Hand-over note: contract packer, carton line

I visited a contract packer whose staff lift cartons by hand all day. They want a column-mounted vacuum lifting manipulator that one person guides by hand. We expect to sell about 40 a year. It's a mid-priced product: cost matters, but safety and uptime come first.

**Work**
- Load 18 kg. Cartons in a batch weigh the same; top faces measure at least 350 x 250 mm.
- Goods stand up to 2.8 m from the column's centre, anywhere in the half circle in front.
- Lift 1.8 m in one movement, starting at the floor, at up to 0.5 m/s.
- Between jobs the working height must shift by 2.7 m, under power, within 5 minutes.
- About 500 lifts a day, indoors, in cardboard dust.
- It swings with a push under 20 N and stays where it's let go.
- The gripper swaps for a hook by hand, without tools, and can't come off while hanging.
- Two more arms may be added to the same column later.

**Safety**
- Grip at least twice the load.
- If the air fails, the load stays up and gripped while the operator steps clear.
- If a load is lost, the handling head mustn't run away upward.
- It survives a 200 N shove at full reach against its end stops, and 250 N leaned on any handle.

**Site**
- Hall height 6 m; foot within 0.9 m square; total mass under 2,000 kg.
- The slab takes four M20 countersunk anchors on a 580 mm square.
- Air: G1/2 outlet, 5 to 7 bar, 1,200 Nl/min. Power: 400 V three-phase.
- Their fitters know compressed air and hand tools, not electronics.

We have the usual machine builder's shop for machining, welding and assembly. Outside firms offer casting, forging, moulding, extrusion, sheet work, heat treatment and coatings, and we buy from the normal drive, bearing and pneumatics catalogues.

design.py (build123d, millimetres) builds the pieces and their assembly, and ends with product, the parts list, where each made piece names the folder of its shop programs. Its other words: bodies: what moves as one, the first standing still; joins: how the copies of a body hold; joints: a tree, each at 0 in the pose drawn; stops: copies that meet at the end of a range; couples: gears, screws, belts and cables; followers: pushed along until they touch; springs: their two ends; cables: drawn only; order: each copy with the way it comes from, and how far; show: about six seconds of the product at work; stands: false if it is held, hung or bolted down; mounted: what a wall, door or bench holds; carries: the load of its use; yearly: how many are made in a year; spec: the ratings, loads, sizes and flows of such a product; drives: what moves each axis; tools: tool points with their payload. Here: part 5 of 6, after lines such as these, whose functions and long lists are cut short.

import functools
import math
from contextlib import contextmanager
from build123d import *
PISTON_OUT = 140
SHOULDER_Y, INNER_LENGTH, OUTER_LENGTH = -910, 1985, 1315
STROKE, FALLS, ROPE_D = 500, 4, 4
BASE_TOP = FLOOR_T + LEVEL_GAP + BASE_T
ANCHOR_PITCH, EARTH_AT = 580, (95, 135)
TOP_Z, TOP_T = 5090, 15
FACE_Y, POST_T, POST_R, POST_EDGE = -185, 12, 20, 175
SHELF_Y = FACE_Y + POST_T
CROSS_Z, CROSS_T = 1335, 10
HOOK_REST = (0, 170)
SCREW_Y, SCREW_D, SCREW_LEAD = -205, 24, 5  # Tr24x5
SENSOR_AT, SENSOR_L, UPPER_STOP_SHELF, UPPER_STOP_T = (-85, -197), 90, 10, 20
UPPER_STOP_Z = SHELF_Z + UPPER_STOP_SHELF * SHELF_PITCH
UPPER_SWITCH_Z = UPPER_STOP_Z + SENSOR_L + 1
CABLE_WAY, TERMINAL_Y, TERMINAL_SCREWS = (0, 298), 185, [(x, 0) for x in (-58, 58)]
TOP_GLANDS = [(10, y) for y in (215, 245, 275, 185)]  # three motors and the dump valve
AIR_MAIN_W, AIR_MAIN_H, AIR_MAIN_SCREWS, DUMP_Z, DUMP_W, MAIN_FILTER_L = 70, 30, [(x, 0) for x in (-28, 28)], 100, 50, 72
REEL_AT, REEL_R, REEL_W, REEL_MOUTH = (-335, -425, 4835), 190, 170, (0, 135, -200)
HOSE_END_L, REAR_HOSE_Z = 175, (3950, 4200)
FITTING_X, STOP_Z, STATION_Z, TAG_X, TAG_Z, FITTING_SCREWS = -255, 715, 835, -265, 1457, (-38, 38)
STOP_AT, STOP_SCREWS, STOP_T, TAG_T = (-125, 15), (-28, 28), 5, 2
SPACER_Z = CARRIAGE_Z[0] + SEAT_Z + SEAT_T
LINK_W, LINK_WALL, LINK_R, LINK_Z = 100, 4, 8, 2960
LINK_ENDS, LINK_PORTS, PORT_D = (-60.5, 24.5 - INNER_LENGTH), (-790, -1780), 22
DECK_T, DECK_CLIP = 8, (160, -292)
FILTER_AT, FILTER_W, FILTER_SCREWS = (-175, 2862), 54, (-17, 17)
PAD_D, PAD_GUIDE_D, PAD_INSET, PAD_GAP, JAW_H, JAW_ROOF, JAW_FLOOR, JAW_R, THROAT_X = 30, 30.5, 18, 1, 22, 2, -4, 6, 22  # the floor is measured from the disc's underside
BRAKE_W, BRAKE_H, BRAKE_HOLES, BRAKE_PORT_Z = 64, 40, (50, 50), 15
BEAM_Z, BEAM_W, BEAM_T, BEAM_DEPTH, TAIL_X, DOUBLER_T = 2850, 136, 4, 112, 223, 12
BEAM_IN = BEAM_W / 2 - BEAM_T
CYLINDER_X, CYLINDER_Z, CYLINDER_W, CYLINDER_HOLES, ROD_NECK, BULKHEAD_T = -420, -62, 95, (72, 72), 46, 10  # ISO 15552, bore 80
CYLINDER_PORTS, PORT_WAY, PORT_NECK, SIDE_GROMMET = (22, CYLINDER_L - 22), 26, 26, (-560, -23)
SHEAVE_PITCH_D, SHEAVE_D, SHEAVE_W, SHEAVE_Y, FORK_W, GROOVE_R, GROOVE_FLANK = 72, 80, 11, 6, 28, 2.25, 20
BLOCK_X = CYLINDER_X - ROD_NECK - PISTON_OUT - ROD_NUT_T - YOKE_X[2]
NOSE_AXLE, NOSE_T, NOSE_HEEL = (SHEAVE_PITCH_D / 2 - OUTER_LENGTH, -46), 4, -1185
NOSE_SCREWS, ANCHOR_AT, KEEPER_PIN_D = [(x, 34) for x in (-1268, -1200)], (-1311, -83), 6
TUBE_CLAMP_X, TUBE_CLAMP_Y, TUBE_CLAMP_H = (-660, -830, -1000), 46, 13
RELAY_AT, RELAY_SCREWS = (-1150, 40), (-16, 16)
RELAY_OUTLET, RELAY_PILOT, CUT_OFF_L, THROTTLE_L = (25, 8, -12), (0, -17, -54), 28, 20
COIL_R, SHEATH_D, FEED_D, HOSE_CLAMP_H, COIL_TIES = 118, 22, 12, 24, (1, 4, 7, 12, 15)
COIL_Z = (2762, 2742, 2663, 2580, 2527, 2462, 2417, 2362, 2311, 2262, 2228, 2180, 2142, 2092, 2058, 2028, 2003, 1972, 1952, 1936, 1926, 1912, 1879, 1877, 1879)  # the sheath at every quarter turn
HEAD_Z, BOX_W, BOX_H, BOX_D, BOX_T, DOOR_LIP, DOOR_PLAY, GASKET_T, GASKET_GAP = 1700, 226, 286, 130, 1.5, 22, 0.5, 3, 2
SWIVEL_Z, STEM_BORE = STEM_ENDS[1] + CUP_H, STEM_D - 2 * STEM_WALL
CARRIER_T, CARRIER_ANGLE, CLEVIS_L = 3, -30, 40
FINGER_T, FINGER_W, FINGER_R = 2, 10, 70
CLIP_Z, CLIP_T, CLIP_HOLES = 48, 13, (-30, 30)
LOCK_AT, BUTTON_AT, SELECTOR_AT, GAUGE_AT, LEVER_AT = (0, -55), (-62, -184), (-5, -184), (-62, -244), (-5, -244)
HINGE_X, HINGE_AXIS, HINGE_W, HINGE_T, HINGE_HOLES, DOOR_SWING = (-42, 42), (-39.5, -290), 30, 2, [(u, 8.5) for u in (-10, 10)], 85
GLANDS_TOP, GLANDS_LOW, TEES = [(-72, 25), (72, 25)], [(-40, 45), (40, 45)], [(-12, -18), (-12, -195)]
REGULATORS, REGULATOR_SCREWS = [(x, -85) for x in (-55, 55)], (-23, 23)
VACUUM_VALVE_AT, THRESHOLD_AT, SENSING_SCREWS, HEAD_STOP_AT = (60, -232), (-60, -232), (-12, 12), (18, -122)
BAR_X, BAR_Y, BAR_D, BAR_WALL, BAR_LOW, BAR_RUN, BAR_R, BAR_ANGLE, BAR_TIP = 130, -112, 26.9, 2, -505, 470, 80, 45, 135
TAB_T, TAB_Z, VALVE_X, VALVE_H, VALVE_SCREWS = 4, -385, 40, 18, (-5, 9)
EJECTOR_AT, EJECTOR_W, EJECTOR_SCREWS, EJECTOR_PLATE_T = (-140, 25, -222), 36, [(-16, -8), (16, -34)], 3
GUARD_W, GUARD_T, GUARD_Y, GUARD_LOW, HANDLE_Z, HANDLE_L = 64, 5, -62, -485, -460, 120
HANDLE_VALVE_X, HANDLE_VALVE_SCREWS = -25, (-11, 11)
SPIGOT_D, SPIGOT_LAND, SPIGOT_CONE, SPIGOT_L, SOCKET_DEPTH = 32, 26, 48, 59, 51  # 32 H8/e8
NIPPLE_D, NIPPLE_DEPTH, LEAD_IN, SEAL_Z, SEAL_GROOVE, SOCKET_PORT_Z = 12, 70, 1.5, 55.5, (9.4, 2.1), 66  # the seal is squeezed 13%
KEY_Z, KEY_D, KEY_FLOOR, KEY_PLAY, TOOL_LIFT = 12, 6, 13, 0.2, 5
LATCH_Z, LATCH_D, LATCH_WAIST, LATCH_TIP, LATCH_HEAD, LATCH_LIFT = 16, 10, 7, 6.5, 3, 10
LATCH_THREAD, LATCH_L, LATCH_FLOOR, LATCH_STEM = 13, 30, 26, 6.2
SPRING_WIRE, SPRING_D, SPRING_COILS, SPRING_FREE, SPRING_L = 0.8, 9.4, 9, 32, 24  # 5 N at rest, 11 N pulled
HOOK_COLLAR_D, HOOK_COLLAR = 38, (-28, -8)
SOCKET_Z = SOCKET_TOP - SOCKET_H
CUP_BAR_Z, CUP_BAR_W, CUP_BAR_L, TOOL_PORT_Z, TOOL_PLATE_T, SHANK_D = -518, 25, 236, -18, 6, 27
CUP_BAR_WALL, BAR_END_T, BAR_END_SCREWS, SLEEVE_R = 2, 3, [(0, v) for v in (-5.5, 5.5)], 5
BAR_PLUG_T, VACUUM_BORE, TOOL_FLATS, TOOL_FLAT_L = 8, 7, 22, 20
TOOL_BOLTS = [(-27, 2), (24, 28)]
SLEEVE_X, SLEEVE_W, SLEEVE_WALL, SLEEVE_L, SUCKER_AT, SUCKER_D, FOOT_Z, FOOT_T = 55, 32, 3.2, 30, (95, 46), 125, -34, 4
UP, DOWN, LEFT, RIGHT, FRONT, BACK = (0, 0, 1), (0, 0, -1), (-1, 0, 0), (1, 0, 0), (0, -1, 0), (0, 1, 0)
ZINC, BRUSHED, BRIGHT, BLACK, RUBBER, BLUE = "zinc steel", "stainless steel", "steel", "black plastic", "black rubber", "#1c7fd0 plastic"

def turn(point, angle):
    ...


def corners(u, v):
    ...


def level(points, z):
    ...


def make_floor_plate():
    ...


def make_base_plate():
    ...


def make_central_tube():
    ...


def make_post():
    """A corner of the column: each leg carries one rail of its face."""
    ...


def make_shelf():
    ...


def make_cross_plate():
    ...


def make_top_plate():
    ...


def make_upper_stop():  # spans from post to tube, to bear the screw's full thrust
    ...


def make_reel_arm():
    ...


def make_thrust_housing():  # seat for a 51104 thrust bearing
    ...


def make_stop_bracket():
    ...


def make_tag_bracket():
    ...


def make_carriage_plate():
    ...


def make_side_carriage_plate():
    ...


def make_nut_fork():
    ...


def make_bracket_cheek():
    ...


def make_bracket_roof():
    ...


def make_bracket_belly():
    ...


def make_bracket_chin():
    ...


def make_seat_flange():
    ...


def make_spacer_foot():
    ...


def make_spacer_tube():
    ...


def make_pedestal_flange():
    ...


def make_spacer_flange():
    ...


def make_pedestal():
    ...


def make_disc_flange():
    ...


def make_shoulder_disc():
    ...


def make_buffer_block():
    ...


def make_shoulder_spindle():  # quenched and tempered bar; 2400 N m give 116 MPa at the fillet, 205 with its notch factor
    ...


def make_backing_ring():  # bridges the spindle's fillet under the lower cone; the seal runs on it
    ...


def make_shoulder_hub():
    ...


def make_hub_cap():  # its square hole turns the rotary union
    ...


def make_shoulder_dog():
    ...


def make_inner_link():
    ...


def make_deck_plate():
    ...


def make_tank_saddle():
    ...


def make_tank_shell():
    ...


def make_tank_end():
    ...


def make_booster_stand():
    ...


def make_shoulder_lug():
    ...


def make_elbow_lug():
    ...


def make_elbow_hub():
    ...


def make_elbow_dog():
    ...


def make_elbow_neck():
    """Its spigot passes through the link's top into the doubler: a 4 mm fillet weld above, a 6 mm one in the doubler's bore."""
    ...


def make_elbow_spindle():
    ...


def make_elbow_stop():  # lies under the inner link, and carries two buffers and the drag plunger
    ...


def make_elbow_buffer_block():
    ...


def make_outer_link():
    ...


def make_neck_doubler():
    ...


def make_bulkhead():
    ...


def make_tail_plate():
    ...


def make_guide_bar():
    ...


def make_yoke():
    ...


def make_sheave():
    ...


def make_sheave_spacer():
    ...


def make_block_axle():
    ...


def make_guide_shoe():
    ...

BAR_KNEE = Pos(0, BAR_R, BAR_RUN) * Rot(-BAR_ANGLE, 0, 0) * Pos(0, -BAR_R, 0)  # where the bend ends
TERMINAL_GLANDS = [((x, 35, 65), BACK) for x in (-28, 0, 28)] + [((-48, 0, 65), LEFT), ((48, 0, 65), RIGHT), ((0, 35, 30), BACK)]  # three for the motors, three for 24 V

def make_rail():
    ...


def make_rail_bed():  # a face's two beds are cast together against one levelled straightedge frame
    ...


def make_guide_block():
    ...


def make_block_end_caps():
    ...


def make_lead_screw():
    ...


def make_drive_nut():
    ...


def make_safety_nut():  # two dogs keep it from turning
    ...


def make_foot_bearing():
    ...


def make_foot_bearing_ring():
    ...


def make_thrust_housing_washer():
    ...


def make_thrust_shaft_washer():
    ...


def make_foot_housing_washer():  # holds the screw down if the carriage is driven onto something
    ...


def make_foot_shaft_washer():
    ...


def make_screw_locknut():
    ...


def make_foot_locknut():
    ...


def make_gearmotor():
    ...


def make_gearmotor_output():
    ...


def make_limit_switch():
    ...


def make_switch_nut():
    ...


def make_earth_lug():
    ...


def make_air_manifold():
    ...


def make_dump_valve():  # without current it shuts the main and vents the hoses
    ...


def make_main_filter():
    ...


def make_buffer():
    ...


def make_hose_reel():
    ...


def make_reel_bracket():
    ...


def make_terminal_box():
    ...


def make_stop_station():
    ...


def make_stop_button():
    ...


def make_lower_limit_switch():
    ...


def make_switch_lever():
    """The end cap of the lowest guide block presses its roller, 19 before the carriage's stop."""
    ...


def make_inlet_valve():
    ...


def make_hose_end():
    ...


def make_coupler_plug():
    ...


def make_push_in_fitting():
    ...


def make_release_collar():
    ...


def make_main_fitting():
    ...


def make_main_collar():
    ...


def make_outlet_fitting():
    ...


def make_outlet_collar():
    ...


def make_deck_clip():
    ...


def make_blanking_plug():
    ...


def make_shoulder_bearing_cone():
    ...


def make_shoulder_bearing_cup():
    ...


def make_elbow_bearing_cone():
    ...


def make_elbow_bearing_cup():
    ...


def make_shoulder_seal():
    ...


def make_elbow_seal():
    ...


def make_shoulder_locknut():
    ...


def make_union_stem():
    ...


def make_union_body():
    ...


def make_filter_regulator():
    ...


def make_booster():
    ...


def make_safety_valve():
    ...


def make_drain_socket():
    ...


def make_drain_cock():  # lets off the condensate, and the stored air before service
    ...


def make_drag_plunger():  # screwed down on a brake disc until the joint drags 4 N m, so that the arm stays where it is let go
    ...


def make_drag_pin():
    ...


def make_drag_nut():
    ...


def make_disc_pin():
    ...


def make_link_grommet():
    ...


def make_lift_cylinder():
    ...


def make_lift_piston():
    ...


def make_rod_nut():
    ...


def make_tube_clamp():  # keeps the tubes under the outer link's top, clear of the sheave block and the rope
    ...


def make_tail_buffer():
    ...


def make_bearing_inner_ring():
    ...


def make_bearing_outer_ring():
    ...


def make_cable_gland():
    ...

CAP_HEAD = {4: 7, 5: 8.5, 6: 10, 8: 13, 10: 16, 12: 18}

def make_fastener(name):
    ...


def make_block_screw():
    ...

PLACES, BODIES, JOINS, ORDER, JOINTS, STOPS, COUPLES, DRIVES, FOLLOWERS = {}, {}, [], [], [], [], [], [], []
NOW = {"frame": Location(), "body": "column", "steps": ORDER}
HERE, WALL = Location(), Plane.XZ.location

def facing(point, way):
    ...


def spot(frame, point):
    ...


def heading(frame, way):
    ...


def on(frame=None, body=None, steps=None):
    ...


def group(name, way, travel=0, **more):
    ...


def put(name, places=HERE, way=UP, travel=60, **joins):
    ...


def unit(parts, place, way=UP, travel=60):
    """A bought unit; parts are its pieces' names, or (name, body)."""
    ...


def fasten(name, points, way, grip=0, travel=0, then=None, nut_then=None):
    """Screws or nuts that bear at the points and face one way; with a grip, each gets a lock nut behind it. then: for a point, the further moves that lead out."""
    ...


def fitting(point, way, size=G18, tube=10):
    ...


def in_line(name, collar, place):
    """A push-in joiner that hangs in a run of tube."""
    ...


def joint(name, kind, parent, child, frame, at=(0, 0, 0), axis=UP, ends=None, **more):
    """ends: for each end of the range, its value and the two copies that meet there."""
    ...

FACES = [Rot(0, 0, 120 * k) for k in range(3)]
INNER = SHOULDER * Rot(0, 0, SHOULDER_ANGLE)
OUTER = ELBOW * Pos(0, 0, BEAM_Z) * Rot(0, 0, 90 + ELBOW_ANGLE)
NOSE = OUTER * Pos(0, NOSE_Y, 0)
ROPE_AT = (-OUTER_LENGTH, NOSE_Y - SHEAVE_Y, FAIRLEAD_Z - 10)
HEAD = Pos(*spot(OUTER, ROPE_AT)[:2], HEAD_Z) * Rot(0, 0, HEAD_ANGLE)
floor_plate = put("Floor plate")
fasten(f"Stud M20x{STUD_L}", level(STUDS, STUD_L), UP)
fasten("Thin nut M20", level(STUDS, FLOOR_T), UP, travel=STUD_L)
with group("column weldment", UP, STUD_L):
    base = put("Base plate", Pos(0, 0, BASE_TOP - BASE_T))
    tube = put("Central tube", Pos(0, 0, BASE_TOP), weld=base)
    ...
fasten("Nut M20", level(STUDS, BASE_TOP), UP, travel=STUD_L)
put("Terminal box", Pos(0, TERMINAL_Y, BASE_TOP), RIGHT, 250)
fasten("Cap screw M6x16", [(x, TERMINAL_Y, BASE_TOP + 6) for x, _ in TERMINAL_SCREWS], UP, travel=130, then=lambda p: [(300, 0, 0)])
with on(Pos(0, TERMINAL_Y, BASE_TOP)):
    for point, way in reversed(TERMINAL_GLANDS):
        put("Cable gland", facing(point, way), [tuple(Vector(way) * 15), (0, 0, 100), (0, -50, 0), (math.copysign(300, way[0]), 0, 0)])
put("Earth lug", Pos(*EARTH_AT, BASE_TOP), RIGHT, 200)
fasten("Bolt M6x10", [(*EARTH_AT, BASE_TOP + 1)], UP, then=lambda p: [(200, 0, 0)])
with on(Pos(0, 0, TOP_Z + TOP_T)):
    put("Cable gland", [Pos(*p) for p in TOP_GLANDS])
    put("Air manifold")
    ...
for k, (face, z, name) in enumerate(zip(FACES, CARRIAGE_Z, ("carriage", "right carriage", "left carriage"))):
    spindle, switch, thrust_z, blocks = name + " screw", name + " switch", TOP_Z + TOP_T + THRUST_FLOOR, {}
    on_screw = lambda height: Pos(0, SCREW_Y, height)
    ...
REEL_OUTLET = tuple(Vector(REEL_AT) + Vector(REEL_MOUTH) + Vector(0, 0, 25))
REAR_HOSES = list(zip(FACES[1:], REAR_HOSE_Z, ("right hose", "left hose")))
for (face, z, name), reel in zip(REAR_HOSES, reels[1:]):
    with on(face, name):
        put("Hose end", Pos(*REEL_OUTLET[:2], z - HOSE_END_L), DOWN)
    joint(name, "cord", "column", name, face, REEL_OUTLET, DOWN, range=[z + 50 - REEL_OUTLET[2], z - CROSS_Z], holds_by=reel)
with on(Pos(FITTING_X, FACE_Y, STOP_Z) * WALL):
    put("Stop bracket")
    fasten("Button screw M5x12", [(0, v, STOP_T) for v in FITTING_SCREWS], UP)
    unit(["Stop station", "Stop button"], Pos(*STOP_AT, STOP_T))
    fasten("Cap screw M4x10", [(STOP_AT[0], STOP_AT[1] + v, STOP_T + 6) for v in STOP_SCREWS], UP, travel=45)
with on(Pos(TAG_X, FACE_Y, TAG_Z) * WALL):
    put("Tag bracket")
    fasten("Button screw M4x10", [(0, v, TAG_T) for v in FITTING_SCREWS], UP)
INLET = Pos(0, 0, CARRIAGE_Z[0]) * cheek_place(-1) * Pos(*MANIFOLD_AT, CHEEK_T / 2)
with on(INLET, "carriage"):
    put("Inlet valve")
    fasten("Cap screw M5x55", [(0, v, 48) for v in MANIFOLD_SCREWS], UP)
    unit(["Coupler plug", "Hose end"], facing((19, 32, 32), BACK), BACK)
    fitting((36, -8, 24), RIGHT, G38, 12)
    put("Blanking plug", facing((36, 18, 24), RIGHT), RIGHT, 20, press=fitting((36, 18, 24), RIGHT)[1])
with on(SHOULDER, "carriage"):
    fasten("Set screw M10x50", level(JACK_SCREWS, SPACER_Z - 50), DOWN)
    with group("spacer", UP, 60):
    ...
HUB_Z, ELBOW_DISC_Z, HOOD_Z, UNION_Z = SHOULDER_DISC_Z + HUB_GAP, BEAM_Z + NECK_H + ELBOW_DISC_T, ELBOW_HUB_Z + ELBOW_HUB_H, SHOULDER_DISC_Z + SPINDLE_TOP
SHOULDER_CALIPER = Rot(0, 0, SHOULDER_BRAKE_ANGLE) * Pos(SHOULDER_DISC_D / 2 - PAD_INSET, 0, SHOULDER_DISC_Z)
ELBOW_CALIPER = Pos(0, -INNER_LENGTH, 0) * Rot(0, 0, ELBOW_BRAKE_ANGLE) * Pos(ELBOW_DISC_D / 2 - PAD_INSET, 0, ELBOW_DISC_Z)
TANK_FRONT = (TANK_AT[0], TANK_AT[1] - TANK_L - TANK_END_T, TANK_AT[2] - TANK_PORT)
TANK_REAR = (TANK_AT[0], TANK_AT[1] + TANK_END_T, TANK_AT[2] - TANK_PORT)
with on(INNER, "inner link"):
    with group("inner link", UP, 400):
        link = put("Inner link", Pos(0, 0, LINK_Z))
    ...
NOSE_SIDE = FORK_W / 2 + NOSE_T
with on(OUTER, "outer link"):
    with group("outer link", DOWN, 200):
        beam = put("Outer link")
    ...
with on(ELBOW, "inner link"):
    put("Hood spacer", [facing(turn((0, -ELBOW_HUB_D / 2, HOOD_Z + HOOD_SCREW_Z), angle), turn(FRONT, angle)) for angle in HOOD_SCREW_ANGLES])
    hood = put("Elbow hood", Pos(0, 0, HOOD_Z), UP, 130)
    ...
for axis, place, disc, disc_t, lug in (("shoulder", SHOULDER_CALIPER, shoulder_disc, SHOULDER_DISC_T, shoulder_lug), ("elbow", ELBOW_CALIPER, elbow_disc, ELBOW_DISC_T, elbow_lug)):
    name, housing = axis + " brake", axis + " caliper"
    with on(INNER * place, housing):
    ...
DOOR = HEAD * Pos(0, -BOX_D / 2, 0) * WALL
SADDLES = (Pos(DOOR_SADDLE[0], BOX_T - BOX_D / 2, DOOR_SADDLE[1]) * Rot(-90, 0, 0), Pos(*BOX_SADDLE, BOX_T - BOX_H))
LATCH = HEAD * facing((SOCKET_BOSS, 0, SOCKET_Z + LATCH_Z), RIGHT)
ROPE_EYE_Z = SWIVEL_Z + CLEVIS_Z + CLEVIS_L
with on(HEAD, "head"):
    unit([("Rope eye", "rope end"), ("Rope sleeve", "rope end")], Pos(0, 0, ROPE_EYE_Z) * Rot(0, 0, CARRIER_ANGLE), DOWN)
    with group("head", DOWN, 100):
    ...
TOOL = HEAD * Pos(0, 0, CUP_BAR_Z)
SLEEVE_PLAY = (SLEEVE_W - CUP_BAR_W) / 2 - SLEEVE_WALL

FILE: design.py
with on(TOOL, "tool"), group("vacuum tool", DOWN, 200):
    cup_bar = put("Cup bar")
    tool_spigot = put("Tool spigot", Pos(0, 0, SOCKET_Z - CUP_BAR_Z), weld=cup_bar)
    for s in (-1, 1):
        put("Tool plate", Pos(s * (SHANK_D + TOOL_PLATE_T) / 2, 0, 0) * Plane.YZ.location, (s, 0, 0), 130, weld=cup_bar)
        put("Bar plug", Rot(0, 0, 90 - s * 90) * Pos(CUP_BAR_L / 2, 0, 0) * Plane.YZ.location, (s, 0, 0), weld=cup_bar)
    put("Spigot seal", Pos(0, 0, SOCKET_Z - CUP_BAR_Z + SEAL_Z))
    put("Hook chain", Pos(0, *TOOL_BOLTS[0]), FRONT)
    fasten("Bolt M8x65", [(-SHANK_D / 2 - TOOL_PLATE_T - 8, *TOOL_BOLTS[0])], LEFT, SHANK_D + 2 * TOOL_PLATE_T + 16)
    fasten("Bolt M8x50", [(-SHANK_D / 2 - TOOL_PLATE_T, *TOOL_BOLTS[1])], LEFT, SHANK_D + 2 * TOOL_PLATE_T)
    cups = []
    for angle, name in ((0, "right cup"), (180, "left cup")):
        with on(TOOL * Rot(0, 0, angle)):
            fitting((TOOL_FLATS / 2, 0, SOCKET_Z - CUP_BAR_Z + TOOL_PORT_Z), RIGHT)
            with group(name, RIGHT, 120), on(NOW["frame"] * Pos(SLEEVE_X, 0, SLEEVE_PLAY)):
                sleeve = put("Cup sleeve")
                put("Cup bracket", HERE, BACK, weld=sleeve)
                put("Weld nut", Pos(0, 0, SLEEVE_W / 2), weld=sleeve)
                with on(NOW["frame"] * Pos(SUCKER_AT[0] - SLEEVE_X, SUCKER_AT[1], FOOT_Z)):
                    unit(["Cup stem", "Cup joint", "Cup collar"], HERE, DOWN)
                    put("Bulkhead nut", Pos(0, 0, FOOT_T))
                    cups.append(put("Suction cup", Pos(0, 0, -35), DOWN))
            fasten("Bolt M6x12", [(SLEEVE_X, 0, CUP_BAR_W / 2 + 12)], UP)
            with on(NOW["frame"] * Pos(CUP_BAR_L / 2, 0, 0) * Plane.YZ.location):
                put("Bar end")
                fasten("Cap screw M5x12", level(BAR_END_SCREWS, BAR_END_T), UP)
with on(LATCH, "head"), group("latch", UP, 150, aside={name: [0, 0, TOOL_LIFT - 1] for name in BODIES["tool"]}):
    latch_pin, = unit([("Latch pin", "latch")], HERE)
    latch_spring = put("Latch spring", Pos(0, 0, LATCH_FLOOR - SPRING_L))
    latch_body = put("Latch body")
    latch_knob, = unit([("Latch knob", "latch")], Pos(0, 0, LATCH_L))

# The hook takes the gripper's place in the socket; until then it stands nose down in the cross plate
with group("hook tool", [(0, 0, 75), turn((40, -250, 0), 240)]), on(Pos(*HOOK_REST, CROSS_Z + HOOK_COLLAR[1]) * Rot(180, 0, 0)):
    put("Hook spigot", rests=floors[CROSS_Z])
    put("Spigot seal", Pos(0, 0, SEAL_Z))
    put("Load hook", Pos(0, 0, HOOK_COLLAR[0]), DOWN)

# Joiners in the runs of tube
LOOP_UNION, NOSE_REDUCER, STEM_REDUCER = facing((-146, -780, 2352), (13, -12, 9)), facing((-1292, -106, -160), (6, 5, -6)), facing((0, -32, 84), (-19, -3, -5))
TANK_UNION = facing((-62, -697, 2899), LEFT)
for frame, body, place in ((HERE, "carriage", LOOP_UNION), (INNER, "inner link", TANK_UNION)):
    with on(frame, body):
        in_line("Tube union", "Union collar", place)
for frame, body, place in ((OUTER, "outer link", NOSE_REDUCER), (HEAD, "head", STEM_REDUCER)):
    with on(frame, body):
        in_line("Tube reducer", "Reducer collar", place)

ROPE_RANGE = [-FALLS * PISTON_OUT, FALLS * (STROKE - PISTON_OUT)]
joint("rope", "cord", "outer link", "rope end", OUTER, ROPE_AT, DOWN, range=ROPE_RANGE)
joint("piston", "slide", "outer link", "sheave block", OUTER, (CYLINDER_X, 0, CYLINDER_Z), LEFT, [(end / FALLS, piston, cylinder) for end in ROPE_RANGE])
SWIVEL_SWING = round(180 - math.degrees(math.asin((FINGER_W + CAP_HEAD[5]) / 2 / FINGER_R)), 1)
joint("swivel", "hinge", "rope end", "head", HEAD, (0, 0, SWIVEL_Z), ends=[(s * SWIVEL_SWING, swivel_stop, finger) for s in (-1, 1)])
joint("door", "hinge", "head", "door", HEAD, (0, *HINGE_AXIS), RIGHT, [(0, gasket, box), (DOOR_SWING, *hinge)], after={"door lock": 90}, holds_by=[cam, catch])
joint("door lock", "hinge", "door", "door lock", DOOR, (*LOCK_AT, 0), UP, [(end, *lock[::-1]) for end in (0, 90)], holds_by=lock)
joint("latch", "slide", "head", "latch", LATCH, ends=[(0, latch_knob, latch_body), (LATCH_LIFT, latch_pin, latch_body)], after={"tool change": -TOOL_LIFT})
joint("tool change", "slide", "head", "tool", HEAD, (0, 0, SOCKET_Z), DOWN, [(-TOOL_LIFT, tool_spigot, socket_key), (SPIGOT_L + 10,)], after={"latch": LATCH_LIFT}, comes_out=True, holds_by=[latch_pin, tool_spigot])
COUPLES.append({"follows": "piston", "drive": "rope", "ratio": 1 / FALLS, "cable": True})  # it is the piston that pulls the rope
# The lift's brake is the blocking valve
DRIVES.append({"joint": "rope", "by": [cylinder, piston], "rated": 578, "peak": 675, "speed": 500, "brake": True})  # 4536 mm2 at 6 and 7 bar, four falls, 85% efficient


# ---- Rope, tubes and cables


def via(body, frame, *points):
    """Points of a run on one body; a point may come with its direction."""
    return [(body, spot(frame, p[0]), heading(frame, p[1])) if len(p) == 2 else (body, spot(frame, p), None) for p in points]


def cable(d, finish, *runs):
    points = [p for run in runs for p in run]
    legs = [(Vector(b[1]) - Vector(a[1])).normalized() for a, b in zip(points, points[1:])]
    ways = [[round(v, 4) for v in (a + b).normalized()] for a, b in zip(legs[:1] + legs, legs + legs[-1:])]
    return {"d": d, "finish": finish, "through": [[body, at, way or smooth] for (body, at, way), smooth in zip(points, ways)]}


def wrap(x, y, z, start, end):
    """The rope round a sheave; angles run from +x toward +z."""
    arc = [(turn((SHEAVE_PITCH_D / 2, 0), a), turn((0, 1), a)) for a in range(start, end + 1, 45)]
    return [((x + u, y, z + v), (du, 0, dv)) for (u, v), (du, dv) in arc]


def coil(radius, drop, inside=0):
    """The hanging coil, clockwise from above, with a point at every quarter turn; its last half turn may pass inside the carrier's clamps."""
    frame, points = HEAD * Pos(0, 0, -HEAD_Z - drop) * Rot(0, 0, CARRIER_ANGLE), []
    for k, z in enumerate(COIL_Z):
        slope, shift = (COIL_Z[min(k + 1, len(COIL_Z) - 1)] - COIL_Z[max(k - 1, 0)]) / (math.pi * radius), inside * (k >= len(COIL_Z) - 3)
        points += via("outer link" if k < 6 else "head", frame, (turn((shift - radius, 0, z + shift / 4), -90 * k), tuple(Vector(turn((0, 1, slope), -90 * k)).normalized())))
    return points


def coil_tie(k):
    """A cable tie round the sheath and the feed tube at one of the coil's points."""
    body, at, way = coil(COIL_R, 0)[k]
    loop = [(turn((SHEATH_D / 2 + 1.5, 0, 0), a), turn(BACK, a)) for a in (0, 90, 180)]
    loop += [(Vector(turn((FEED_D / 2 + 2.5, 0, 0), a)) - Vector(0, FEED_DROP), turn(BACK, a)) for a in (180, 270, 360)]
    return cable(2.5, BLACK, via(body, Plane(at, Vector(UP).cross(Vector(way)), way).location, *loop, loop[0]))


def through_link(side):
    """Along the inside of the inner link, over the hood and down the hollow spindle, with a loop to twist in."""
    first, y = LINK_PORTS
    return via("inner link", INNER, ((-LINK_W / 2, first, LINK_Z + side), RIGHT), ((0, first - 60, LINK_Z + side), FRONT), ((0, y + 60, LINK_Z + side), FRONT), ((-LINK_W / 2, y, LINK_Z + side), LEFT),
               (-92 - side, y - 60, LINK_Z + 20 + side), (-70 - side, y - 140, HOOD_Z + 40 + side), (-28, -INNER_LENGTH + 16 - side, HOOD_Z + 48 + side), ((0, -INNER_LENGTH - side, HOOD_Z), DOWN))


def under_doubler(y):
    """Toward the nose in the trough between the cylinder's barrel and a tie rod."""
    return [((x, y, -BEAM_T - DOUBLER_T - 4.7), LEFT) for x in (-48, -115)]


def through_clamps(y, way):
    return [((x, y, -BEAM_T - TUBE_CLAMP_H / 2), way) for x in sorted(TUBE_CLAMP_X, reverse=way == LEFT)]


def to_the_nose(side, z):
    """A pilot from the elbow spindle along the outer link's near corner, into the sheath's bundle."""
    return via("outer link", OUTER, ((0, side, 20), DOWN), (-10, side - 11, -13), *under_doubler(side - 19), (-150, 2 * side - 32, -15), ((-210, -56, z), LEFT), ((-440, -56, z), LEFT),
               *through_clamps(1.5 * side - TUBE_CLAMP_Y + 2, LEFT), ((-1210, -46, z - 18), LEFT))


def to_blocking_valve(rise, spout, out):
    """Out through the grommet in the outer link's far wall, to one of the valve's two spouts."""
    return ((SIDE_GROMMET[0], BEAM_IN + BEAM_T / 2, SIDE_GROMMET[1] + rise), (0.5, 0.866, 0)), ((CYLINDER_X + CYLINDER_PORTS[0] - spout, CYLINDER_W / 2 + PORT_NECK + out, CYLINDER_Z), RIGHT)


def into_terminals(gland, offset=0):
    point, way = TERMINAL_GLANDS[gland]
    return via("column", Pos(0, TERMINAL_Y, BASE_TOP + offset) * facing(point, way), ((0, 0, 22), DOWN), ((0, 0, -25 if way == BACK else -28), DOWN))


def signal_lead(k, side, z, *start):
    """A 24 V lead of one face: into the hollow of the post on its left, down it, and over the base plate to the terminal box."""
    x, y = turn((side, CABLE_WAY[1] + 13 - abs(side) / 2), 120)
    over_base = [[(-200, -20, 105 + side), (-140, 150, 112 + side)], [(200, -20, 105 + side), (140, 150, 112 + side)], []][k]
    return cable(5, RUBBER, via("column", FACES[k], *start, ((x, y, z), DOWN), ((x, y, 170), DOWN)), via("column", HERE, *over_base), into_terminals(3 + k, side / 4))


def up_into_box(x):
    return [((x, GLANDS_LOW[0][1], z - BOX_H), UP) for z in (-18, 10)]


def in_box(*points):
    return cable(4, BLUE_TUBE, via("head", HEAD, *points))


def door_tube(control, valve_x, u, v):
    """From a control in the door to its logic valve, with a loop between the two saddles for the door's swing."""
    (x, z), through = control, [((u, y, 6.5 + v), BACK) for y in (-6, 6)]
    return cable(4, BLUE_TUBE, via("door", HEAD, ((x, -35, z), BACK), ((x + 18, -20 + v, z - 3 * u), RIGHT), (45 + u, -34 + v, -204 + u)), via("door", HEAD * SADDLES[0], *through),
                 via("head", HEAD, (76 + u, -48 + v, -262), (48 + u, -42, -274 + v)), via("head", HEAD * SADDLES[1], *through), via("head", HEAD, (28 + u, 22 - v, -250), (14 + u, 22 - v, -205), (0.8 * valve_x, 12, -190), ((valve_x, 21.5, -179), BACK)))


BLUE_TUBE, BLUE_HOSE = "#1478c8 plastic", "#1c3f86 rubber"
RELAY_X, RELAY_Y = RELAY_AT
FEED_DROP, THUMB_X = (SHEATH_D + FEED_D) / 2, BAR_X - VALVE_X
JOINER_IN, JOINER_OUT = [((0, 0, z), UP) for z in (-22, -1)], [((0, 0, z), UP) for z in (1, 22)]
BRAKE_TUBE = [((40, 0, JAW_H + BRAKE_PORT_Z), RIGHT), ((60, -25, JAW_H + BRAKE_PORT_Z), FRONT)]

# Supply rails and what they feed
# - Air, 5 to 7 bar, 1000 Nl/min at most, half of it to drive the booster: the building's main, main filter, dump valve, manifold, front reel, inlet valve, then 12 mm tube
#   through the shoulder spindle and the rotary union to the booster (set to 7.5 bar), tank and filter regulator. The rear hoses end in shut couplers.
# - From the filter regulator, 7 bar and 440 Nl/min at most: an 8 mm tube through both links to the relay valve, and on through the blue coil to the control box and the ejector.
# - Lift cylinder: the relay valve, through the flow cut-off and the blocking valve. Its pilot comes from the empty or the loaded regulator, through the grey sheath and the pilot throttle.
# - Safety pilot: a 4 mm line takes the pressure before the booster to the threshold valve in the box. Above 3 bar this passes the 7 bar supply, through the head's stop button, to the blocking valve's
#   pilot and the brake lever. A failed main, the inlet valve or either stop button vents it at once: the lift is blocked and both brakes close, while the tank keeps the vacuum.
# - Both brake cylinders: one 4 mm release line from the brake lever's logic valve, through the sheath and the elbow.
# - Ejector: two pilots from the box start suction and blow-off. Its vacuum goes through the socket and the spigot to both cups, and back to the part-present valve.
# - Thumb valves, button, selector and gauge: 4 mm pilots to the logic valves.
# - 400 V 3~, 2 A each: the three gearmotors with brakes and thermal protectors, from contactors and 2.5 A motor breakers in a cabinet that plugs into the terminal box.
#   The cabinet stands out of the carriages' reach and has their hold-to-run buttons. Protective earth runs in each motor cable, and to a bolt of its own on the base plate.
# - 24 V, 0.6 A, fused at 1 A in the cabinet: six limit switches, the dump valve, and the column's stop button, which opens the contactors and drops the dump valve.
CABLES = [
    cable(ROPE_D, BRIGHT, via("outer link", NOSE, ((ANCHOR_AT[0] + 45, NOSE_SIDE + 6, ANCHOR_AT[1]), RIGHT)), via("sheave block", OUTER, *wrap(BLOCK_X, SHEAVE_Y, CYLINDER_Z, -90, 90)),
          via("outer link", NOSE, *wrap(NOSE_AXLE[0], SHEAVE_Y, NOSE_AXLE[1], 90, 270)), via("sheave block", OUTER, *wrap(BLOCK_X, -SHEAVE_Y, CYLINDER_Z, -90, 90)),
          via("outer link", NOSE, *wrap(NOSE_AXLE[0], -SHEAVE_Y, NOSE_AXLE[1], 90, 180)), via("outer link", OUTER, (ROPE_AT, DOWN)), via("rope end", HEAD, ((0, 0, ROPE_EYE_Z + 160), DOWN))),
    cable(16, BLUE_HOSE, via("column", HERE, (REEL_OUTLET, DOWN)), via("carriage", INLET, ((19, 32 + HOSE_END_L, 32), FRONT), ((19, 82, 32), FRONT))),
    *[cable(16, BLUE_HOSE, via("column", face, REEL_OUTLET), via(name, face, (*REEL_OUTLET[:2], z + 50 - HOSE_END_L))) for face, z, name in REAR_HOSES],
    cable(12, BLUE_TUBE, via("carriage", INLET, ((56, -8, 24), RIGHT)),
          via("carriage", HERE, (-215, -530, 2235), (-140, -550, 2170), (-70, -570, 2050), (-40, -580, 1890), (-62, -590, 1760), (-130, -600, 1722), (-240, -620, 1800), (-293, -640, 2000), (-265, -680, 2210)),
          via("carriage", LOOP_UNION, *JOINER_IN)),
    cable(12, BLACK, via("carriage", LOOP_UNION, *JOINER_OUT), via("carriage", HERE, (-45, -872, 2400), ((0, SHOULDER_Y, SPACER_Z), UP), ((0, SHOULDER_Y, UNION_Z - 33), UP))),
    cable(12, BLACK, via("inner link", INNER, ((0, -38, UNION_Z + 30), FRONT), (-50, -200, 3055), (-175, -370, 3000), ((-222, -500, 2976), FRONT), ((-176, -545, 2973), RIGHT))),
    cable(12, BLACK, via("inner link", INNER, ((-176, -515, 3003), LEFT), ((-218, -470, 3012), BACK), (-140, -335, 3050), (10, -245, 3048), (102, -232, 2978), ((TANK_REAR[0], TANK_REAR[1] + 20, TANK_REAR[2]), FRONT))),
    cable(12, BLACK, via("inner link", INNER, ((TANK_FRONT[0] - 22, TANK_FRONT[1] - 16, TANK_FRONT[2] - 36), LEFT)), via("inner link", INNER * TANK_UNION, *JOINER_IN)),
    cable(12, BLACK, via("inner link", INNER * TANK_UNION, *JOINER_OUT), via("inner link", INNER, (-160, -640, 2865), ((FILTER_AT[0], -564, FILTER_AT[1] - 18), BACK))),
    cable(8, BLACK, via("inner link", INNER, ((FILTER_AT[0], -470, FILTER_AT[1] - 28), BACK), (-146, -440, 2834), (-116, -482, 2838), (-100, -690, 2915), (-90, -760, 2950)), through_link(4.5),
          via("outer link", OUTER, ((0, 4.5, 20), DOWN), (-12, 17, -13), *under_doubler(24.5), (-155, 35, -14), ((-220, 56, -17), LEFT), ((-440, 56, -19), LEFT), ((-540, 38, -12), LEFT),
              *through_clamps(TUBE_CLAMP_Y - 6.5, LEFT), ((RELAY_X + 45, RELAY_Y, -36), LEFT))),
    cable(8, BLACK, via("outer link", OUTER, ((RELAY_X + 45 + CUT_OFF_L, RELAY_Y + 8, -16), RIGHT), *through_clamps(TUBE_CLAMP_Y + 6.5, RIGHT), ((-590, 50, -16), RIGHT), *to_blocking_valve(3, 36, 20))),
    cable(4, BLUE_TUBE, via("outer link", OUTER, ((-1210, -46, -30), RIGHT), (-1175, -34, -37), (-1148, -8, -44), (-1118, 16, -36), (-1085, 32, -18),
                            *through_clamps(TUBE_CLAMP_Y, RIGHT), ((-590, 50, -27), RIGHT), *to_blocking_valve(-4, 26, 42))),
    cable(10, BLACK, via("outer link", OUTER * NOSE_REDUCER, *JOINER_OUT), via("outer link", OUTER, (-1268, -50, -190), (-1268, 10, -165), (-1270, 46, -110), (-1245, 50, -55), ((RELAY_X - 45, RELAY_Y + 6, -36), RIGHT))),
    cable(FEED_D, BLUE_TUBE, via("outer link", OUTER * NOSE_REDUCER * Rot(180, 0, 0), *JOINER_OUT), via("outer link", OUTER, (-1340, -130, -120)), coil(COIL_R + 1, FEED_DROP, FEED_DROP),
          via("head", HEAD, (-20, 88, 150), (46, 25, 115), (44, -14, 97)), via("head", HEAD * STEM_REDUCER, *JOINER_IN)),

    cable(10, BLACK, via("head", HEAD * STEM_REDUCER, *JOINER_OUT), via("head", HEAD, (-70, -26, 66), (-120, -14, 44), ((-137, TEES[0][0], TEES[0][1] + 19), DOWN))),
    cable(SHEATH_D, "#cfcfd2 plastic", via("outer link", NOSE, ((35 - OUTER_LENGTH, -SHEAVE_Y - COIL_R, -100), LEFT), ((-12 - OUTER_LENGTH, -SHEAVE_Y - COIL_R, -100), LEFT)), coil(COIL_R, 0), via("head", HEAD, (-50, 105, 172))),
    *[coil_tie(k) for k in COIL_TIES],
    cable(14, BLACK, via("head", HEAD, (-50, 105, 172), (-5, 80, 140), (-35, 50, 85), (-68, 28, 45), ((*GLANDS_TOP[0], 15), DOWN), ((*GLANDS_TOP[0], -12), DOWN))),
    cable(14, BLACK, via("outer link", NOSE, ((35 - OUTER_LENGTH, -SHEAVE_Y - COIL_R, -100), RIGHT)), via("outer link", OUTER, (-1255, -112, -135), (-1250, -68, -165), (-1266, -44, -120), (-1258, -44, -65), ((-1210, -44, -35), RIGHT))),
    cable(4, BLUE_TUBE, via("outer link", OUTER, ((-1210, -42, -38), RIGHT), (-1168, -30, -50), ((RELAY_X, RELAY_Y + RELAY_PILOT[1] - THROTTLE_L, RELAY_PILOT[2] - BEAM_T), BACK))),
    cable(4, BLACK, via("shoulder caliper", INNER * SHOULDER_CALIPER, *BRAKE_TUBE),
          via("inner link", INNER, (200, -140, 2914), (192, -245, 2915), *[((DECK_CLIP[0] + u, DECK_CLIP[1] + 22, LINK_Z - LINK_W / 2 + 4.5), LEFT) for u in (12, -12)], (80, -275, 2925), (62, -285, 3000), (30, -320, 3020),
              (-30, -650, 3016), (-66, -740, 3008), (-72, -780, 2972)), through_link(-2), to_the_nose(-2, -14)),
    cable(4, BLACK, via("elbow caliper", INNER * ELBOW_CALIPER, *BRAKE_TUBE), via("inner link", INNER, (-135, LINK_PORTS[1] - 85, LINK_Z - 5), (-90, LINK_PORTS[1] - 60, LINK_Z + 18))),
    cable(4, BLUE_TUBE, via("inner link", INNER, ((-222, -500, 2976), FRONT), (-190, -590, 2935), (-108, -690, 2915), (-98, -762, 2944)), through_link(-6.5), to_the_nose(-6.5, -19)),
    cable(10, BLACK, via("head", HEAD, (-137, TEES[0][0], TEES[0][1] - 19), (-137, TEES[1][0], TEES[1][1] + 19))),
    cable(10, BLACK, via("head", HEAD, ((-137, TEES[1][0], TEES[1][1] - 22), DOWN), (-122, -26, -248), (-126, -28, -298), (-134, 0, -322), ((EJECTOR_AT[0] + 4, EJECTOR_AT[1], EJECTOR_AT[2] - 64), UP))),
    cable(10, BLACK, via("head", HEAD, ((EJECTOR_AT[0], EJECTOR_AT[1] - 45, EJECTOR_AT[2] - 20), FRONT), (-140, -55, -280), (-115, -48, -335), (-78, -14, -354), ((-40, 0, SOCKET_Z + SOCKET_PORT_Z), RIGHT))),
    *[cable(10, BLACK, via("tool", HEAD * Rot(0, 0, angle), ((TOOL_FLATS / 2 + 20, 0, SOCKET_Z + TOOL_PORT_Z), RIGHT), (100, -14, -435), (150, -5, -434), (118, 36, -468), ((*SUCKER_AT, CUP_BAR_Z + 3), DOWN))) for angle in (0, 180)],
    *[cable(8, BLACK, via("head", HEAD, (s * THUMB_X, -58, 15), (s * 62, -36, 12), (s * 34, -14, 36), ((s * 30, 13, CLIP_Z), BACK), ((s * 30, 30, CLIP_Z), BACK), (30 + s * 26, 54, 44), ((72 + 4 * s, 25, 18), DOWN), ((72 + 4 * s, 25, -12), DOWN))) for s in (-1, 1)],
    cable(8, BLACK, via("head", HEAD, ((-THUMB_X, BAR_Y + 25, TAB_Z - 11), BACK), (-86, -30, -414), (-66, 32, -408), (-42, 48, -350), *up_into_box(-36))),
    cable(8, BLACK, via("head", HEAD, ((THUMB_X, BAR_Y + 25, TAB_Z - 11), BACK), (82, -45, -388), (70, 0, -368), (48, 40, -340), *up_into_box(44))),
    cable(4, BLACK, via("head", HEAD, ((THUMB_X, BAR_Y + 25, TAB_Z + 11), BACK), (84, -55, TAB_Z + 7), (78, -30, -381))),
    cable(4, BLACK, via("head", HEAD * Pos(BAR_X - VALVE_X, BAR_Y, BAR_LOW) * BAR_KNEE, ((0, 25, 9), BACK), (-6, 33, 21), ((0, 25, 31), FRONT))),
    cable(8, BLACK, via("head", HEAD, ((HANDLE_VALVE_X, GUARD_Y - 10, HANDLE_Z - 16), DOWN), (-28, -80, -560), (-32, -60, -600), (-36, -40, -565), (-38, -38, -470), (-44, -30, -405), (-32, 30, -392), (15, 42, -355), *up_into_box(36))),
    cable(8, BLACK, via("head", HEAD, ((EJECTOR_AT[0], EJECTOR_AT[1] + 25, EJECTOR_AT[2] - 22), BACK), (-138, 76, -275), (-105, 68, -328), (-60, 50, -336), *up_into_box(-44))),
    *[in_box(((x, y, 10 - BOX_H), UP), (x * 0.7, 20, -258), (to * 0.7, -8, -215), ((to, 21.5, -170), BACK)) for (x, y), to in zip(2 * GLANDS_LOW, (-76, 32, -54, 54))],
    in_box(((*GLANDS_LOW[0], 10 - BOX_H), UP), (-15, 42, -245), ((VACUUM_VALVE_AT[0] - 20, 38, VACUUM_VALVE_AT[1]), RIGHT)),
    *[in_box(((x, y, -12), DOWN), (x * 1.1, 10, -40), (x * 1.12, -6, -100), (to, -12, -148), ((to, 21.5, -161), BACK)) for (x, y), to in zip(2 * GLANDS_TOP, (-32, 76, 32))],
    in_box(((-101, TEES[0][0], TEES[0][1]), RIGHT), (-86, -6, -40), (-95, 20, -70), ((-72.5, 35, -85), RIGHT)),
    in_box(((-37.5, 35, -85), RIGHT), ((37.5, 35, -85), RIGHT)),
    in_box(((-101, TEES[1][0], TEES[1][1]), RIGHT), ((-76, 21.5, -179), BACK)),
    in_box(((-101, TEES[1][0], TEES[1][1]), RIGHT), (-94, 8, -215), ((THRESHOLD_AT[0] - 20, 30, THRESHOLD_AT[1]), RIGHT)),
    *[in_box(((x, 30, z - 17.5), DOWN), (x, 6, -140), ((x, 21.5, -161), BACK)) for x, z in REGULATORS],
    in_box(((*GLANDS_TOP[0], -12), DOWN), (-88, 10, -60), (-94, -4, -150), (-84, -16, -222), ((THRESHOLD_AT[0], 7.5, THRESHOLD_AT[1]), BACK)),
    in_box(((THRESHOLD_AT[0] + 20, 30, THRESHOLD_AT[1]), RIGHT), (-10, 32, -195), (10, 30, -135), (60, 40, -124), ((BOX_W / 2 - 30, *HEAD_STOP_AT), RIGHT)),
    in_box(((BOX_W / 2 - 22, HEAD_STOP_AT[0], HEAD_STOP_AT[1] + 9.5), UP), (88, 22, -55), ((*GLANDS_TOP[1], -12), UP)),
    *[door_tube(*control, *lane) for control, lane in zip(((LEVER_AT, 54), (GAUGE_AT, -32), (SELECTOR_AT, 32), (BUTTON_AT, -54)), corners(4.4, 4.4))],
    in_box(((VACUUM_VALVE_AT[0], 7.5, VACUUM_VALVE_AT[1]), FRONT), (70, -10, -205), ((76, 21.5, -179), BACK)),
    *[cable(11, RUBBER, via("column", face, ((155, SCREW_Y - 5, 5275), BACK), (110, -90, 5310)),
            via("column", HERE, (x, y - 70, 5290 + 15 * k), ((x, y, TOP_Z + 110), DOWN), ((x, y, TOP_Z - 5), DOWN), ((12 * (k - 1), CABLE_WAY[1], TOP_Z - 145), DOWN), ((12 * (k - 1), CABLE_WAY[1], 220), DOWN)), into_terminals(k))
      for k, (face, (x, y)) in enumerate(zip(FACES, TOP_GLANDS))],
    cable(5, RUBBER, via("column", Pos(0, 0, TOP_Z), ((0, DUMP_W / 2 + 40, TOP_T + AIR_MAIN_H + DUMP_Z), BACK), ((*TOP_GLANDS[3], 50), DOWN), ((*TOP_GLANDS[3], -5), DOWN), ((0, CABLE_WAY[1] - 10, -145), DOWN)),
          via("column", HERE, ((0, CABLE_WAY[1] - 10, 220), DOWN), (14, 275, 120)), into_terminals(5, 4)),
    cable(4, "#9ab82a plastic", via("column", Pos(*EARTH_AT, BASE_TOP), ((0, 20, 3), BACK), (4, 44, 35)), into_terminals(4, -4)),
    *[cable(12, BLUE_TUBE, via("column", face * Pos(0, 0, TOP_Z + TOP_T), ((0, -AIR_MAIN_W / 2 - 20, 13), FRONT), (-80, -130, 30), (-150, -290, 25)),
            via("column", face * Pos(*REEL_AT), (135, 20, 190), (130, 0, 60), ((REEL_W / 2 + 5, 0, 12), LEFT))) for face in FACES],
    *[signal_lead(k, 0, UPPER_STOP_Z + 50, ((*SENSOR_AT, UPPER_SWITCH_Z), UP), (-100, -165, UPPER_SWITCH_Z + 45), (-215, -135, UPPER_SWITCH_Z + 40)) for k in range(3)],
    *[signal_lead(k, 7, STATION_Z - 45, ((FITTING_X, FACE_Y, STATION_Z), BACK), ((FITTING_X, SHELF_Y, STATION_Z), BACK)) for k in range(3)],
    signal_lead(0, -14, STOP_Z - 150, ((FITTING_X + STOP_AT[0], FACE_Y - STOP_T, STOP_Z + STOP_AT[1]), BACK), (-362, -120, STOP_Z + 12), (-290, -45, STOP_Z), (-232, -28, STOP_Z - 15), (-205, -70, STOP_Z - 45)),
]

if __name__ == "__main__":
    assembly = Compound(children=[
        *[place * make_floor_plate() for place in PLACES["Floor plate"]],  # Floor plate
        *[place * make_fastener("Stud M20x120") for place in PLACES["Stud M20x120"]],  # Stud M20x120
        *[place * make_fastener("Thin nut M20") for place in PLACES["Thin nut M20"]],  # Thin nut M20
        *[place * make_base_plate() for place in PLACES["Base plate"]],  # Base plate
        *[place * make_central_tube() for place in PLACES["Central tube"]],  # Central tube
        *[place * make_shelf() for place in PLACES["Shelf"]],  # Shelf
        *[place * make_cross_plate() for place in PLACES["Cross plate"]],  # Cross plate
        *[place * make_upper_stop() for place in PLACES["Upper stop"]],  # Upper stop
        *[place * make_post() for place in PLACES["Post"]],  # Post
        *[place * make_top_plate() for place in PLACES["Top plate"]],  # Top plate
        *[place * make_reel_arm() for place in PLACES["Reel arm"]],  # Reel arm
        *[place * make_fastener("Nut M20") for place in PLACES["Nut M20"]],  # Nut M20
        *[place * make_terminal_box() for place in PLACES["Terminal box"]],  # Terminal box
        *[place * make_fastener("Cap screw M6x16") for place in PLACES["Cap screw M6x16"]],  # Cap screw M6x16
        *[place * make_cable_gland() for place in PLACES["Cable gland"]],  # Cable gland
        *[place * make_earth_lug() for place in PLACES["Earth lug"]],  # Earth lug
        *[place * make_fastener("Bolt M6x10") for place in PLACES["Bolt M6x10"]],  # Bolt M6x10
        *[place * make_air_manifold() for place in PLACES["Air manifold"]],  # Air manifold
        *[place * make_fastener("Cap screw M6x40") for place in PLACES["Cap screw M6x40"]],  # Cap screw M6x40
        *[place * make_main_fitting() for place in PLACES["Main fitting"]],  # Main fitting
        *[place * make_main_collar() for place in PLACES["Main collar"]],  # Main collar
        *[place * make_dump_valve() for place in PLACES["Dump valve"]],  # Dump valve
        *[place * make_main_filter() for place in PLACES["Main filter"]],  # Main filter
        *[place * make_rail_bed() for place in PLACES["Rail bed"]],  # Rail bed
        *[place * make_rail() for place in PLACES["Rail"]],  # Rail
        *[place * make_fastener("Cap screw M12x40") for place in PLACES["Cap screw M12x40"]],  # Cap screw M12x40
        *[place * make_limit_switch() for place in PLACES["Limit switch"]],  # Limit switch
        *[place * make_switch_nut() for place in PLACES["Switch nut"]],  # Switch nut
        *[place * make_foot_bearing() for place in PLACES["Foot bearing"]],  # Foot bearing
        *[place * make_foot_bearing_ring() for place in PLACES["Foot bearing ring"]],  # Foot bearing ring
        *[place * make_fastener("Bolt M10x35") for place in PLACES["Bolt M10x35"]],  # Bolt M10x35
        *[place * make_fastener("Lock nut M10") for place in PLACES["Lock nut M10"]],  # Lock nut M10
        *[place * make_lead_screw() for place in PLACES["Lead screw"]],  # Lead screw
        *[place * make_drive_nut() for place in PLACES["Drive nut"]],  # Drive nut
        *[place * make_safety_nut() for place in PLACES["Safety nut"]],  # Safety nut
        *[place * make_thrust_housing() for place in PLACES["Thrust housing"]],  # Thrust housing
        *[place * make_thrust_housing_washer() for place in PLACES["Thrust housing washer"]],  # Thrust housing washer
        *[place * make_thrust_shaft_washer() for place in PLACES["Thrust shaft washer"]],  # Thrust shaft washer
        *[place * make_screw_locknut() for place in PLACES["Screw locknut"]],  # Screw locknut
        *[place * make_foot_housing_washer() for place in PLACES["Foot housing washer"]],  # Foot housing washer
        *[place * make_foot_shaft_washer() for place in PLACES["Foot shaft washer"]],  # Foot shaft washer
        *[place * make_foot_locknut() for place in PLACES["Foot locknut"]],  # Foot locknut
        *[place * make_gearmotor() for place in PLACES["Gearmotor"]],  # Gearmotor
        *[place * make_gearmotor_output() for place in PLACES["Gearmotor output"]],  # Gearmotor output
        *[place * make_fastener("Cap screw M8x70") for place in PLACES["Cap screw M8x70"]],  # Cap screw M8x70
        *[place * make_guide_block() for place in PLACES["Guide block"]],  # Guide block
        *[place * make_block_end_caps() for place in PLACES["Block end caps"]],  # Block end caps
        *[place * make_carriage_plate() for place in PLACES["Carriage plate"]],  # Carriage plate
        *[place * make_nut_fork() for place in PLACES["Nut fork"]],  # Nut fork
        *[place * make_bracket_cheek() for place in PLACES["Bracket cheek"]],  # Bracket cheek
        *[place * make_seat_flange() for place in PLACES["Seat flange"]],  # Seat flange
        *[place * make_bracket_belly() for place in PLACES["Bracket belly"]],  # Bracket belly
        *[place * make_bracket_chin() for place in PLACES["Bracket chin"]],  # Bracket chin
        *[place * make_bracket_roof() for place in PLACES["Bracket roof"]],  # Bracket roof
        *[place * make_block_screw() for place in PLACES["Block screw"]],  # Block screw
        *[place * make_fastener("Cap screw M8x25") for place in PLACES["Cap screw M8x25"]],  # Cap screw M8x25
        *[place * make_hose_reel() for place in PLACES["Hose reel"]],  # Hose reel
        *[place * make_reel_bracket() for place in PLACES["Reel bracket"]],  # Reel bracket
        *[place * make_fastener("Bolt M10x25") for place in PLACES["Bolt M10x25"]],  # Bolt M10x25
        *[place * make_switch_lever() for place in PLACES["Switch lever"]],  # Switch lever
        *[place * make_lower_limit_switch() for place in PLACES["Lower limit switch"]],  # Lower limit switch
        *[place * make_fastener("Button screw M5x12") for place in PLACES["Button screw M5x12"]],  # Button screw M5x12
        *[place * make_side_carriage_plate() for place in PLACES["Side carriage plate"]],  # Side carriage plate
        *[place * make_hose_end() for place in PLACES["Hose end"]],  # Hose end
        *[place * make_stop_bracket() for place in PLACES["Stop bracket"]],  # Stop bracket
        *[place * make_stop_station() for place in PLACES["Stop station"]],  # Stop station
        *[place * make_stop_button() for place in PLACES["Stop button"]],  # Stop button
        *[place * make_fastener("Cap screw M4x10") for place in PLACES["Cap screw M4x10"]],  # Cap screw M4x10
        *[place * make_tag_bracket() for place in PLACES["Tag bracket"]],  # Tag bracket
        *[place * make_fastener("Button screw M4x10") for place in PLACES["Button screw M4x10"]],  # Button screw M4x10
        *[place * make_inlet_valve() for place in PLACES["Inlet valve"]],  # Inlet valve
        *[place * make_fastener("Cap screw M5x55") for place in PLACES["Cap screw M5x55"]],  # Cap screw M5x55
        *[place * make_coupler_plug() for place in PLACES["Coupler plug"]],  # Coupler plug
        *[place * make_push_in_fitting() for place in PLACES["Push-in fitting"]],  # Push-in fitting
        *[place * make_release_collar() for place in PLACES["Release collar"]],  # Release collar
        *[place * make_blanking_plug() for place in PLACES["Blanking plug"]],  # Blanking plug
        *[place * make_fastener("Set screw M10x50") for place in PLACES["Set screw M10x50"]],  # Set screw M10x50
        *[place * make_spacer_foot() for place in PLACES["Spacer foot"]],  # Spacer foot
        *[place * make_spacer_tube() for place in PLACES["Spacer tube"]],  # Spacer tube
        *[place * make_spacer_flange() for place in PLACES["Spacer flange"]],  # Spacer flange
        *[place * make_fastener("Bolt M16x90") for place in PLACES["Bolt M16x90"]],  # Bolt M16x90
        *[place * make_fastener("Lock nut M16") for place in PLACES["Lock nut M16"]],  # Lock nut M16
        *[place * make_pedestal() for place in PLACES["Pedestal"]],  # Pedestal
        *[place * make_pedestal_flange() for place in PLACES["Pedestal flange"]],  # Pedestal flange
        *[place * make_disc_flange() for place in PLACES["Disc flange"]],  # Disc flange
        *[place * make_shoulder_spindle() for place in PLACES["Shoulder spindle"]],  # Shoulder spindle
        *[place * make_fastener("Bolt M12x50") for place in PLACES["Bolt M12x50"]],  # Bolt M12x50
        *[place * make_fastener("Lock nut M12") for place in PLACES["Lock nut M12"]],  # Lock nut M12
        *[place * make_shoulder_disc() for place in PLACES["Shoulder disc"]],  # Shoulder disc
        *[place * make_buffer_block() for place in PLACES["Buffer block"]],  # Buffer block
        *[place * make_buffer() for place in PLACES["Buffer"]],  # Buffer
        *[place * make_fastener("Bolt M8x16") for place in PLACES["Bolt M8x16"]],  # Bolt M8x16
        *[place * make_disc_pin() for place in PLACES["Disc pin"]],  # Disc pin
        *[place * make_backing_ring() for place in PLACES["Backing ring"]],  # Backing ring
        *[place * make_shoulder_bearing_cone() for place in PLACES["Shoulder bearing cone"]],  # Shoulder bearing cone
        *[place * make_inner_link() for place in PLACES["Inner link"]],  # Inner link
        *[place * make_shoulder_hub() for place in PLACES["Shoulder hub"]],  # Shoulder hub
        *[place * make_elbow_hub() for place in PLACES["Elbow hub"]],  # Elbow hub
        *[place * make_deck_plate() for place in PLACES["Deck plate"]],  # Deck plate
        *[place * make_shoulder_dog() for place in PLACES["Shoulder dog"]],  # Shoulder dog
        *[place * make_elbow_stop() for place in PLACES["Elbow stop"]],  # Elbow stop
        *[place * make_elbow_buffer_block() for place in PLACES["Elbow buffer block"]],  # Elbow buffer block
        *[place * make_shoulder_lug() for place in PLACES["Shoulder lug"]],  # Shoulder lug
        *[place * make_elbow_lug() for place in PLACES["Elbow lug"]],  # Elbow lug
        *[place * make_booster_stand() for place in PLACES["Booster stand"]],  # Booster stand
        *[place * make_tank_saddle() for place in PLACES["Tank saddle"]],  # Tank saddle
        *[place * make_tank_shell() for place in PLACES["Tank shell"]],  # Tank shell
        *[place * make_tank_end() for place in PLACES["Tank end"]],  # Tank end
        *[place * make_drain_socket() for place in PLACES["Drain socket"]],  # Drain socket
        *[place * make_shoulder_bearing_cup() for place in PLACES["Shoulder bearing cup"]],  # Shoulder bearing cup
        *[place * make_shoulder_seal() for place in PLACES["Shoulder seal"]],  # Shoulder seal
        *[place * make_elbow_bearing_cup() for place in PLACES["Elbow bearing cup"]],  # Elbow bearing cup
        *[place * make_elbow_seal() for place in PLACES["Elbow seal"]],  # Elbow seal
        *[place * make_shoulder_locknut() for place in PLACES["Shoulder locknut"]],  # Shoulder locknut
        *[place * make_union_stem() for place in PLACES["Union stem"]],  # Union stem
        *[place * make_union_body() for place in PLACES["Union body"]],  # Union body
        *[place * make_hub_cap() for place in PLACES["Hub cap"]],  # Hub cap
        *[place * make_fastener("Cap screw M5x12") for place in PLACES["Cap screw M5x12"]],  # Cap screw M5x12
        *[place * make_drag_plunger() for place in PLACES["Drag plunger"]],  # Drag plunger
        *[place * make_drag_pin() for place in PLACES["Drag pin"]],  # Drag pin
        *[place * make_drag_nut() for place in PLACES["Drag nut"]],  # Drag nut
        *[place * make_deck_clip() for place in PLACES["Deck clip"]],  # Deck clip
        *[place * make_link_grommet() for place in PLACES["Link grommet"]],  # Link grommet
        *[place * make_safety_valve() for place in PLACES["Safety valve"]],  # Safety valve
        *[place * make_drain_cock() for place in PLACES["Drain cock"]],  # Drain cock
        *[place * make_filter_regulator() for place in PLACES["Filter regulator"]],  # Filter regulator
        *[place * make_fastener("Cap screw M5x60") for place in PLACES["Cap screw M5x60"]],  # Cap screw M5x60
        *[place * make_outlet_fitting() for place in PLACES["Outlet fitting"]],  # Outlet fitting
        *[place * make_outlet_collar() for place in PLACES["Outlet collar"]],  # Outlet collar
        *[place * make_booster() for place in PLACES["Booster"]],  # Booster
        *[place * make_outer_link() for place in PLACES["Outer link"]],  # Outer link
        *[place * make_elbow_neck() for place in PLACES["Elbow neck"]],  # Elbow neck
        *[place * make_neck_doubler() for place in PLACES["Neck doubler"]],  # Neck doubler
        *[place * make_elbow_dog() for place in PLACES["Elbow dog"]],  # Elbow dog
        *[place * make_bulkhead() for place in PLACES["Bulkhead"]],  # Bulkhead
        *[place * make_guide_bar() for place in PLACES["Guide bar"]],  # Guide bar
        *[place * make_elbow_spindle() for place in PLACES["Elbow spindle"]],  # Elbow spindle
        *[place * make_elbow_bearing_cone() for place in PLACES["Elbow bearing cone"]],  # Elbow bearing cone
        *[place * make_tube_clamp() for place in PLACES["Tube clamp"]],  # Tube clamp
        *[place * make_lift_cylinder() for place in PLACES["Lift cylinder"]],  # Lift cylinder
        *[place * make_lift_piston() for place in PLACES["Lift piston"]],  # Lift piston
        *[place * make_fastener("Cap screw M10x25") for place in PLACES["Cap screw M10x25"]],  # Cap screw M10x25
        *[place * make_tail_plate() for place in PLACES["Tail plate"]],  # Tail plate
        *[place * make_fastener("Cap screw M10x30") for place in PLACES["Cap screw M10x30"]],  # Cap screw M10x30
        *[place * make_tail_buffer() for place in PLACES["Tail buffer"]],  # Tail buffer
        *[place * make_rod_nut() for place in PLACES["Rod nut"]],  # Rod nut
        *[place * make_yoke() for place in PLACES["Yoke"]],  # Yoke
        *[place * make_sheave_spacer() for place in PLACES["Sheave spacer"]],  # Sheave spacer
        *[place * make_sheave() for place in PLACES["Sheave"]],  # Sheave
        *[place * make_bearing_inner_ring() for place in PLACES["Bearing inner ring"]],  # Bearing inner ring
        *[place * make_bearing_outer_ring() for place in PLACES["Bearing outer ring"]],  # Bearing outer ring
        *[place * make_block_axle() for place in PLACES["Block axle"]],  # Block axle
        *[place * make_guide_shoe() for place in PLACES["Guide shoe"]],  # Guide shoe
